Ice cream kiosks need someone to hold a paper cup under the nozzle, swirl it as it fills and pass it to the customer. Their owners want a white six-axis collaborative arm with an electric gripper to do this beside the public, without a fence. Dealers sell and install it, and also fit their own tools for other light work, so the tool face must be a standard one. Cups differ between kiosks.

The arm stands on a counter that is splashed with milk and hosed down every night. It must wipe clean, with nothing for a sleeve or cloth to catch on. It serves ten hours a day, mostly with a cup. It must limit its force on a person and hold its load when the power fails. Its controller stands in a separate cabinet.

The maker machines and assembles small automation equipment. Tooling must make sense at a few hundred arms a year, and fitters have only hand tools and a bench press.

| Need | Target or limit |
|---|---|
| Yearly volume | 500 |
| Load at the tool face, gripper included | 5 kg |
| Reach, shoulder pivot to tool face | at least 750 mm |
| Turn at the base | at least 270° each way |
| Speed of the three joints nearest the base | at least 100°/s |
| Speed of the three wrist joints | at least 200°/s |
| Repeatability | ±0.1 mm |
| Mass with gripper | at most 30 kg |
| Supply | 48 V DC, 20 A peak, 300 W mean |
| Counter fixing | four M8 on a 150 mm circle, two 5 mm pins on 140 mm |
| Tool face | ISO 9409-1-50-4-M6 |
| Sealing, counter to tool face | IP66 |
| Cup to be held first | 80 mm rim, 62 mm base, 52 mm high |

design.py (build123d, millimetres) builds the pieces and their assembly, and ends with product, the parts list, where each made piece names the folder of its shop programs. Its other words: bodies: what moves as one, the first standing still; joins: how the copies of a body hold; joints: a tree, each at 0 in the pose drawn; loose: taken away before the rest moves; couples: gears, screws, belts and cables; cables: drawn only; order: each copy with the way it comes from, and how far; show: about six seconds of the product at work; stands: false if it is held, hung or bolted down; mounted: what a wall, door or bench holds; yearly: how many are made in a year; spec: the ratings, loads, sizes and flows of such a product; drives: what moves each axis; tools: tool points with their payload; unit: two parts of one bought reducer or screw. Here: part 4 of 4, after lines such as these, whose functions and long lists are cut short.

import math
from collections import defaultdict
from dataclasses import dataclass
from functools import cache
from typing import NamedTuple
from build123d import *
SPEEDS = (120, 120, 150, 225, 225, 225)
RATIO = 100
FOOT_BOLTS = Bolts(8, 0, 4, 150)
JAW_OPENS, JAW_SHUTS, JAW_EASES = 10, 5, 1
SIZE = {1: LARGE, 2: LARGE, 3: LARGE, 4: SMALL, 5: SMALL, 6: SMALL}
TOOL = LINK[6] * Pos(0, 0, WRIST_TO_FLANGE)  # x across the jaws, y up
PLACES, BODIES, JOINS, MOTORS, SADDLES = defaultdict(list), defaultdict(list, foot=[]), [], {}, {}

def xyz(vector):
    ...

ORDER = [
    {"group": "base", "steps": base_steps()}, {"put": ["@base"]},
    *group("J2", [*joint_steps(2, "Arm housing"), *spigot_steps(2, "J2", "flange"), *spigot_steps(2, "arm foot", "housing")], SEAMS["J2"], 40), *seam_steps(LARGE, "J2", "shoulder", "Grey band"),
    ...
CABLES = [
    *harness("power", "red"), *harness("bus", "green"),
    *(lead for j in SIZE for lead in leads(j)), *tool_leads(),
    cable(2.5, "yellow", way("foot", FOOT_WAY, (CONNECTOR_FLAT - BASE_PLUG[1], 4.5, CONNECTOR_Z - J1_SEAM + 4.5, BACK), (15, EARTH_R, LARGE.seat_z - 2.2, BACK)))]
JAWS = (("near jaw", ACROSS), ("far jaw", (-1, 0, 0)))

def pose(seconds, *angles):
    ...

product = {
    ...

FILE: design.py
    # J1 and J2 carry their circular splines round; J3 to J6 turn their flexsplines
    "couples": [{"follows": f"J{j} rotor", "drive": f"J{j}", "ratio": RATIO if j < 3 else -RATIO, "unit": True,
                 "between": [MOTORS[j]["generator"], MOTORS[j]["spline" if j < 3 else "cup"]]} for j in SIZE],
    # rated is the motor's lasting torque, less the drag of its seals, through a gear of 75 %, and no more than the gear bears as a mean; one motor moves both jaws together
    "drives": [*({"joint": f"J{j}", "by": MOTORS[j]["by"], "rated": SIZE[j].rated, "peak": SIZE[j].peak, "speed": SPEEDS[j - 1], "brake": True} for j in SIZE),
               *({"joint": jaw, "by": ["Gripper body-1", f"Gripper jaw-{k + 1}"], "rated": 50, "peak": 100, "speed": 50, "brake": True} for k, (jaw, _) in enumerate(JAWS))],
    "tools": [{"on": "Tool flange-1", "at": xyz(TOOL.position), "payload_kg": 5}],
    # Rails, all from the controller through the base socket and on from board to board; earth by the yellow lead to the foot.
    #   Red cable: 48 V, 20 A peak, behind its fuse and stop contactors, and the only return, which no contactor breaks. The controller's brake chopper, on the arm's side of both, holds it under 54 V.
    #   Green cable: CAN, two torque-off lines of 24 V, 48 V for logic and gripper (0.9 A, slow fuse 2 A, which a stop leaves on) and the brakes' line (48 V, 1.5 A to lift, then 24 V; fuse 2 A).
    #   Each drive board makes 12 V, 0.3 A for its gate drivers, 5 V, 0.3 A for the encoders, and 3.3 V for its two processors and the transceiver.
    # Motors: the board's three-phase bridge, three black wires, 11.5 A rated and 17 A peak (J1 to J3), 4.4 A and 9 A (J4 to J6), all rms, derated by thermistors at the bridge and in the winding (white lead).
    # Force limit, two channels: each phase has a shunt and an amplifier. The controller works from U and W; the monitor reads all three, V against a reference of its own, checks that they sum to zero,
    #   takes its limits from the bus itself, and cuts gates and brake if the torque passes them or the two disagree. Comparators cut the gates at a crest of 29 A, without software.
    # Brakes: the board's low-side switch, which needs both processors, blue lead. Encoders: a grey ribbon and an SPI port each; the monitor counts the output's turns, keeps them in its FRAM, and cuts gates and brake at the end of the joint's range.
    # Stop button: the controller ramps the axes down and opens the brakes' line, then both torque-off lines and the contactors. With the drives off, its hand release lifts one brake at a time.
    # Gripper: the logic's 48 V, so that no stop takes its power, behind a fast 1 A fuse on the J6 board, and CAN, by the thin red cable to the tool board; from there 24 V, 1 A and CAN through the tool socket and the black cable outside.
    # The looms are of loose, fine-stranded ETFE wires without a jacket (red 2 x 1.5 mm2, from J4 on 2 x 1; green 6 x 0.2). Each twists from its board's tie to the saddle in the next link, 360 degrees each way at most.
    # Each loom is drawn as one cable; their plugs pass the bores, the bus first, and the far ends are drawn through the necks as each seam closes
    "cables": CABLES,
    "order": ORDER,
    "show": [pose(0.4, 2, 7, -1, 0, -1, -6), pose(0.3, -2, 6, -1, -3, 1, -5), pose(0.3, -2, 3, 2, -3, 1, -5), pose(0.3, 2, 2, 2, 0, -1, -4), pose(0.5, 18, 5, 8, 11, -13, -11),
             pose(0.8, 45, 30, 9, -22, 28, -35), pose(0.5, 62, 14, 22, -50, 57, -11), pose(0.5, 72, -6, 44, -68, 67, 4),
             {"move": {"near jaw": JAW_EASES, "far jaw": JAW_EASES, "cup": 50}, "seconds": 0.5}, {"move": {"near jaw": 0, "far jaw": 0, "cup": 0}, "seconds": 0.4},
             pose(0.4, 62, 14, 22, -50, 57, -11), pose(0.4, 45, 30, 9, -22, 28, -35), pose(0.5, 18, 5, 8, 11, -13, -11), pose(0.5, 0, 0, 0, 0, 0, 0)],
    "spec": {"grams": 23400, "volts": 48, "watts": 300,
             "mates": [["Tool flange-1", "PCD 50"], ["Foot-1", f"PCD {FOOT_BOLTS.circle}"]]},
    "stands": False,
    "mounted": ["Foot-1"],
}
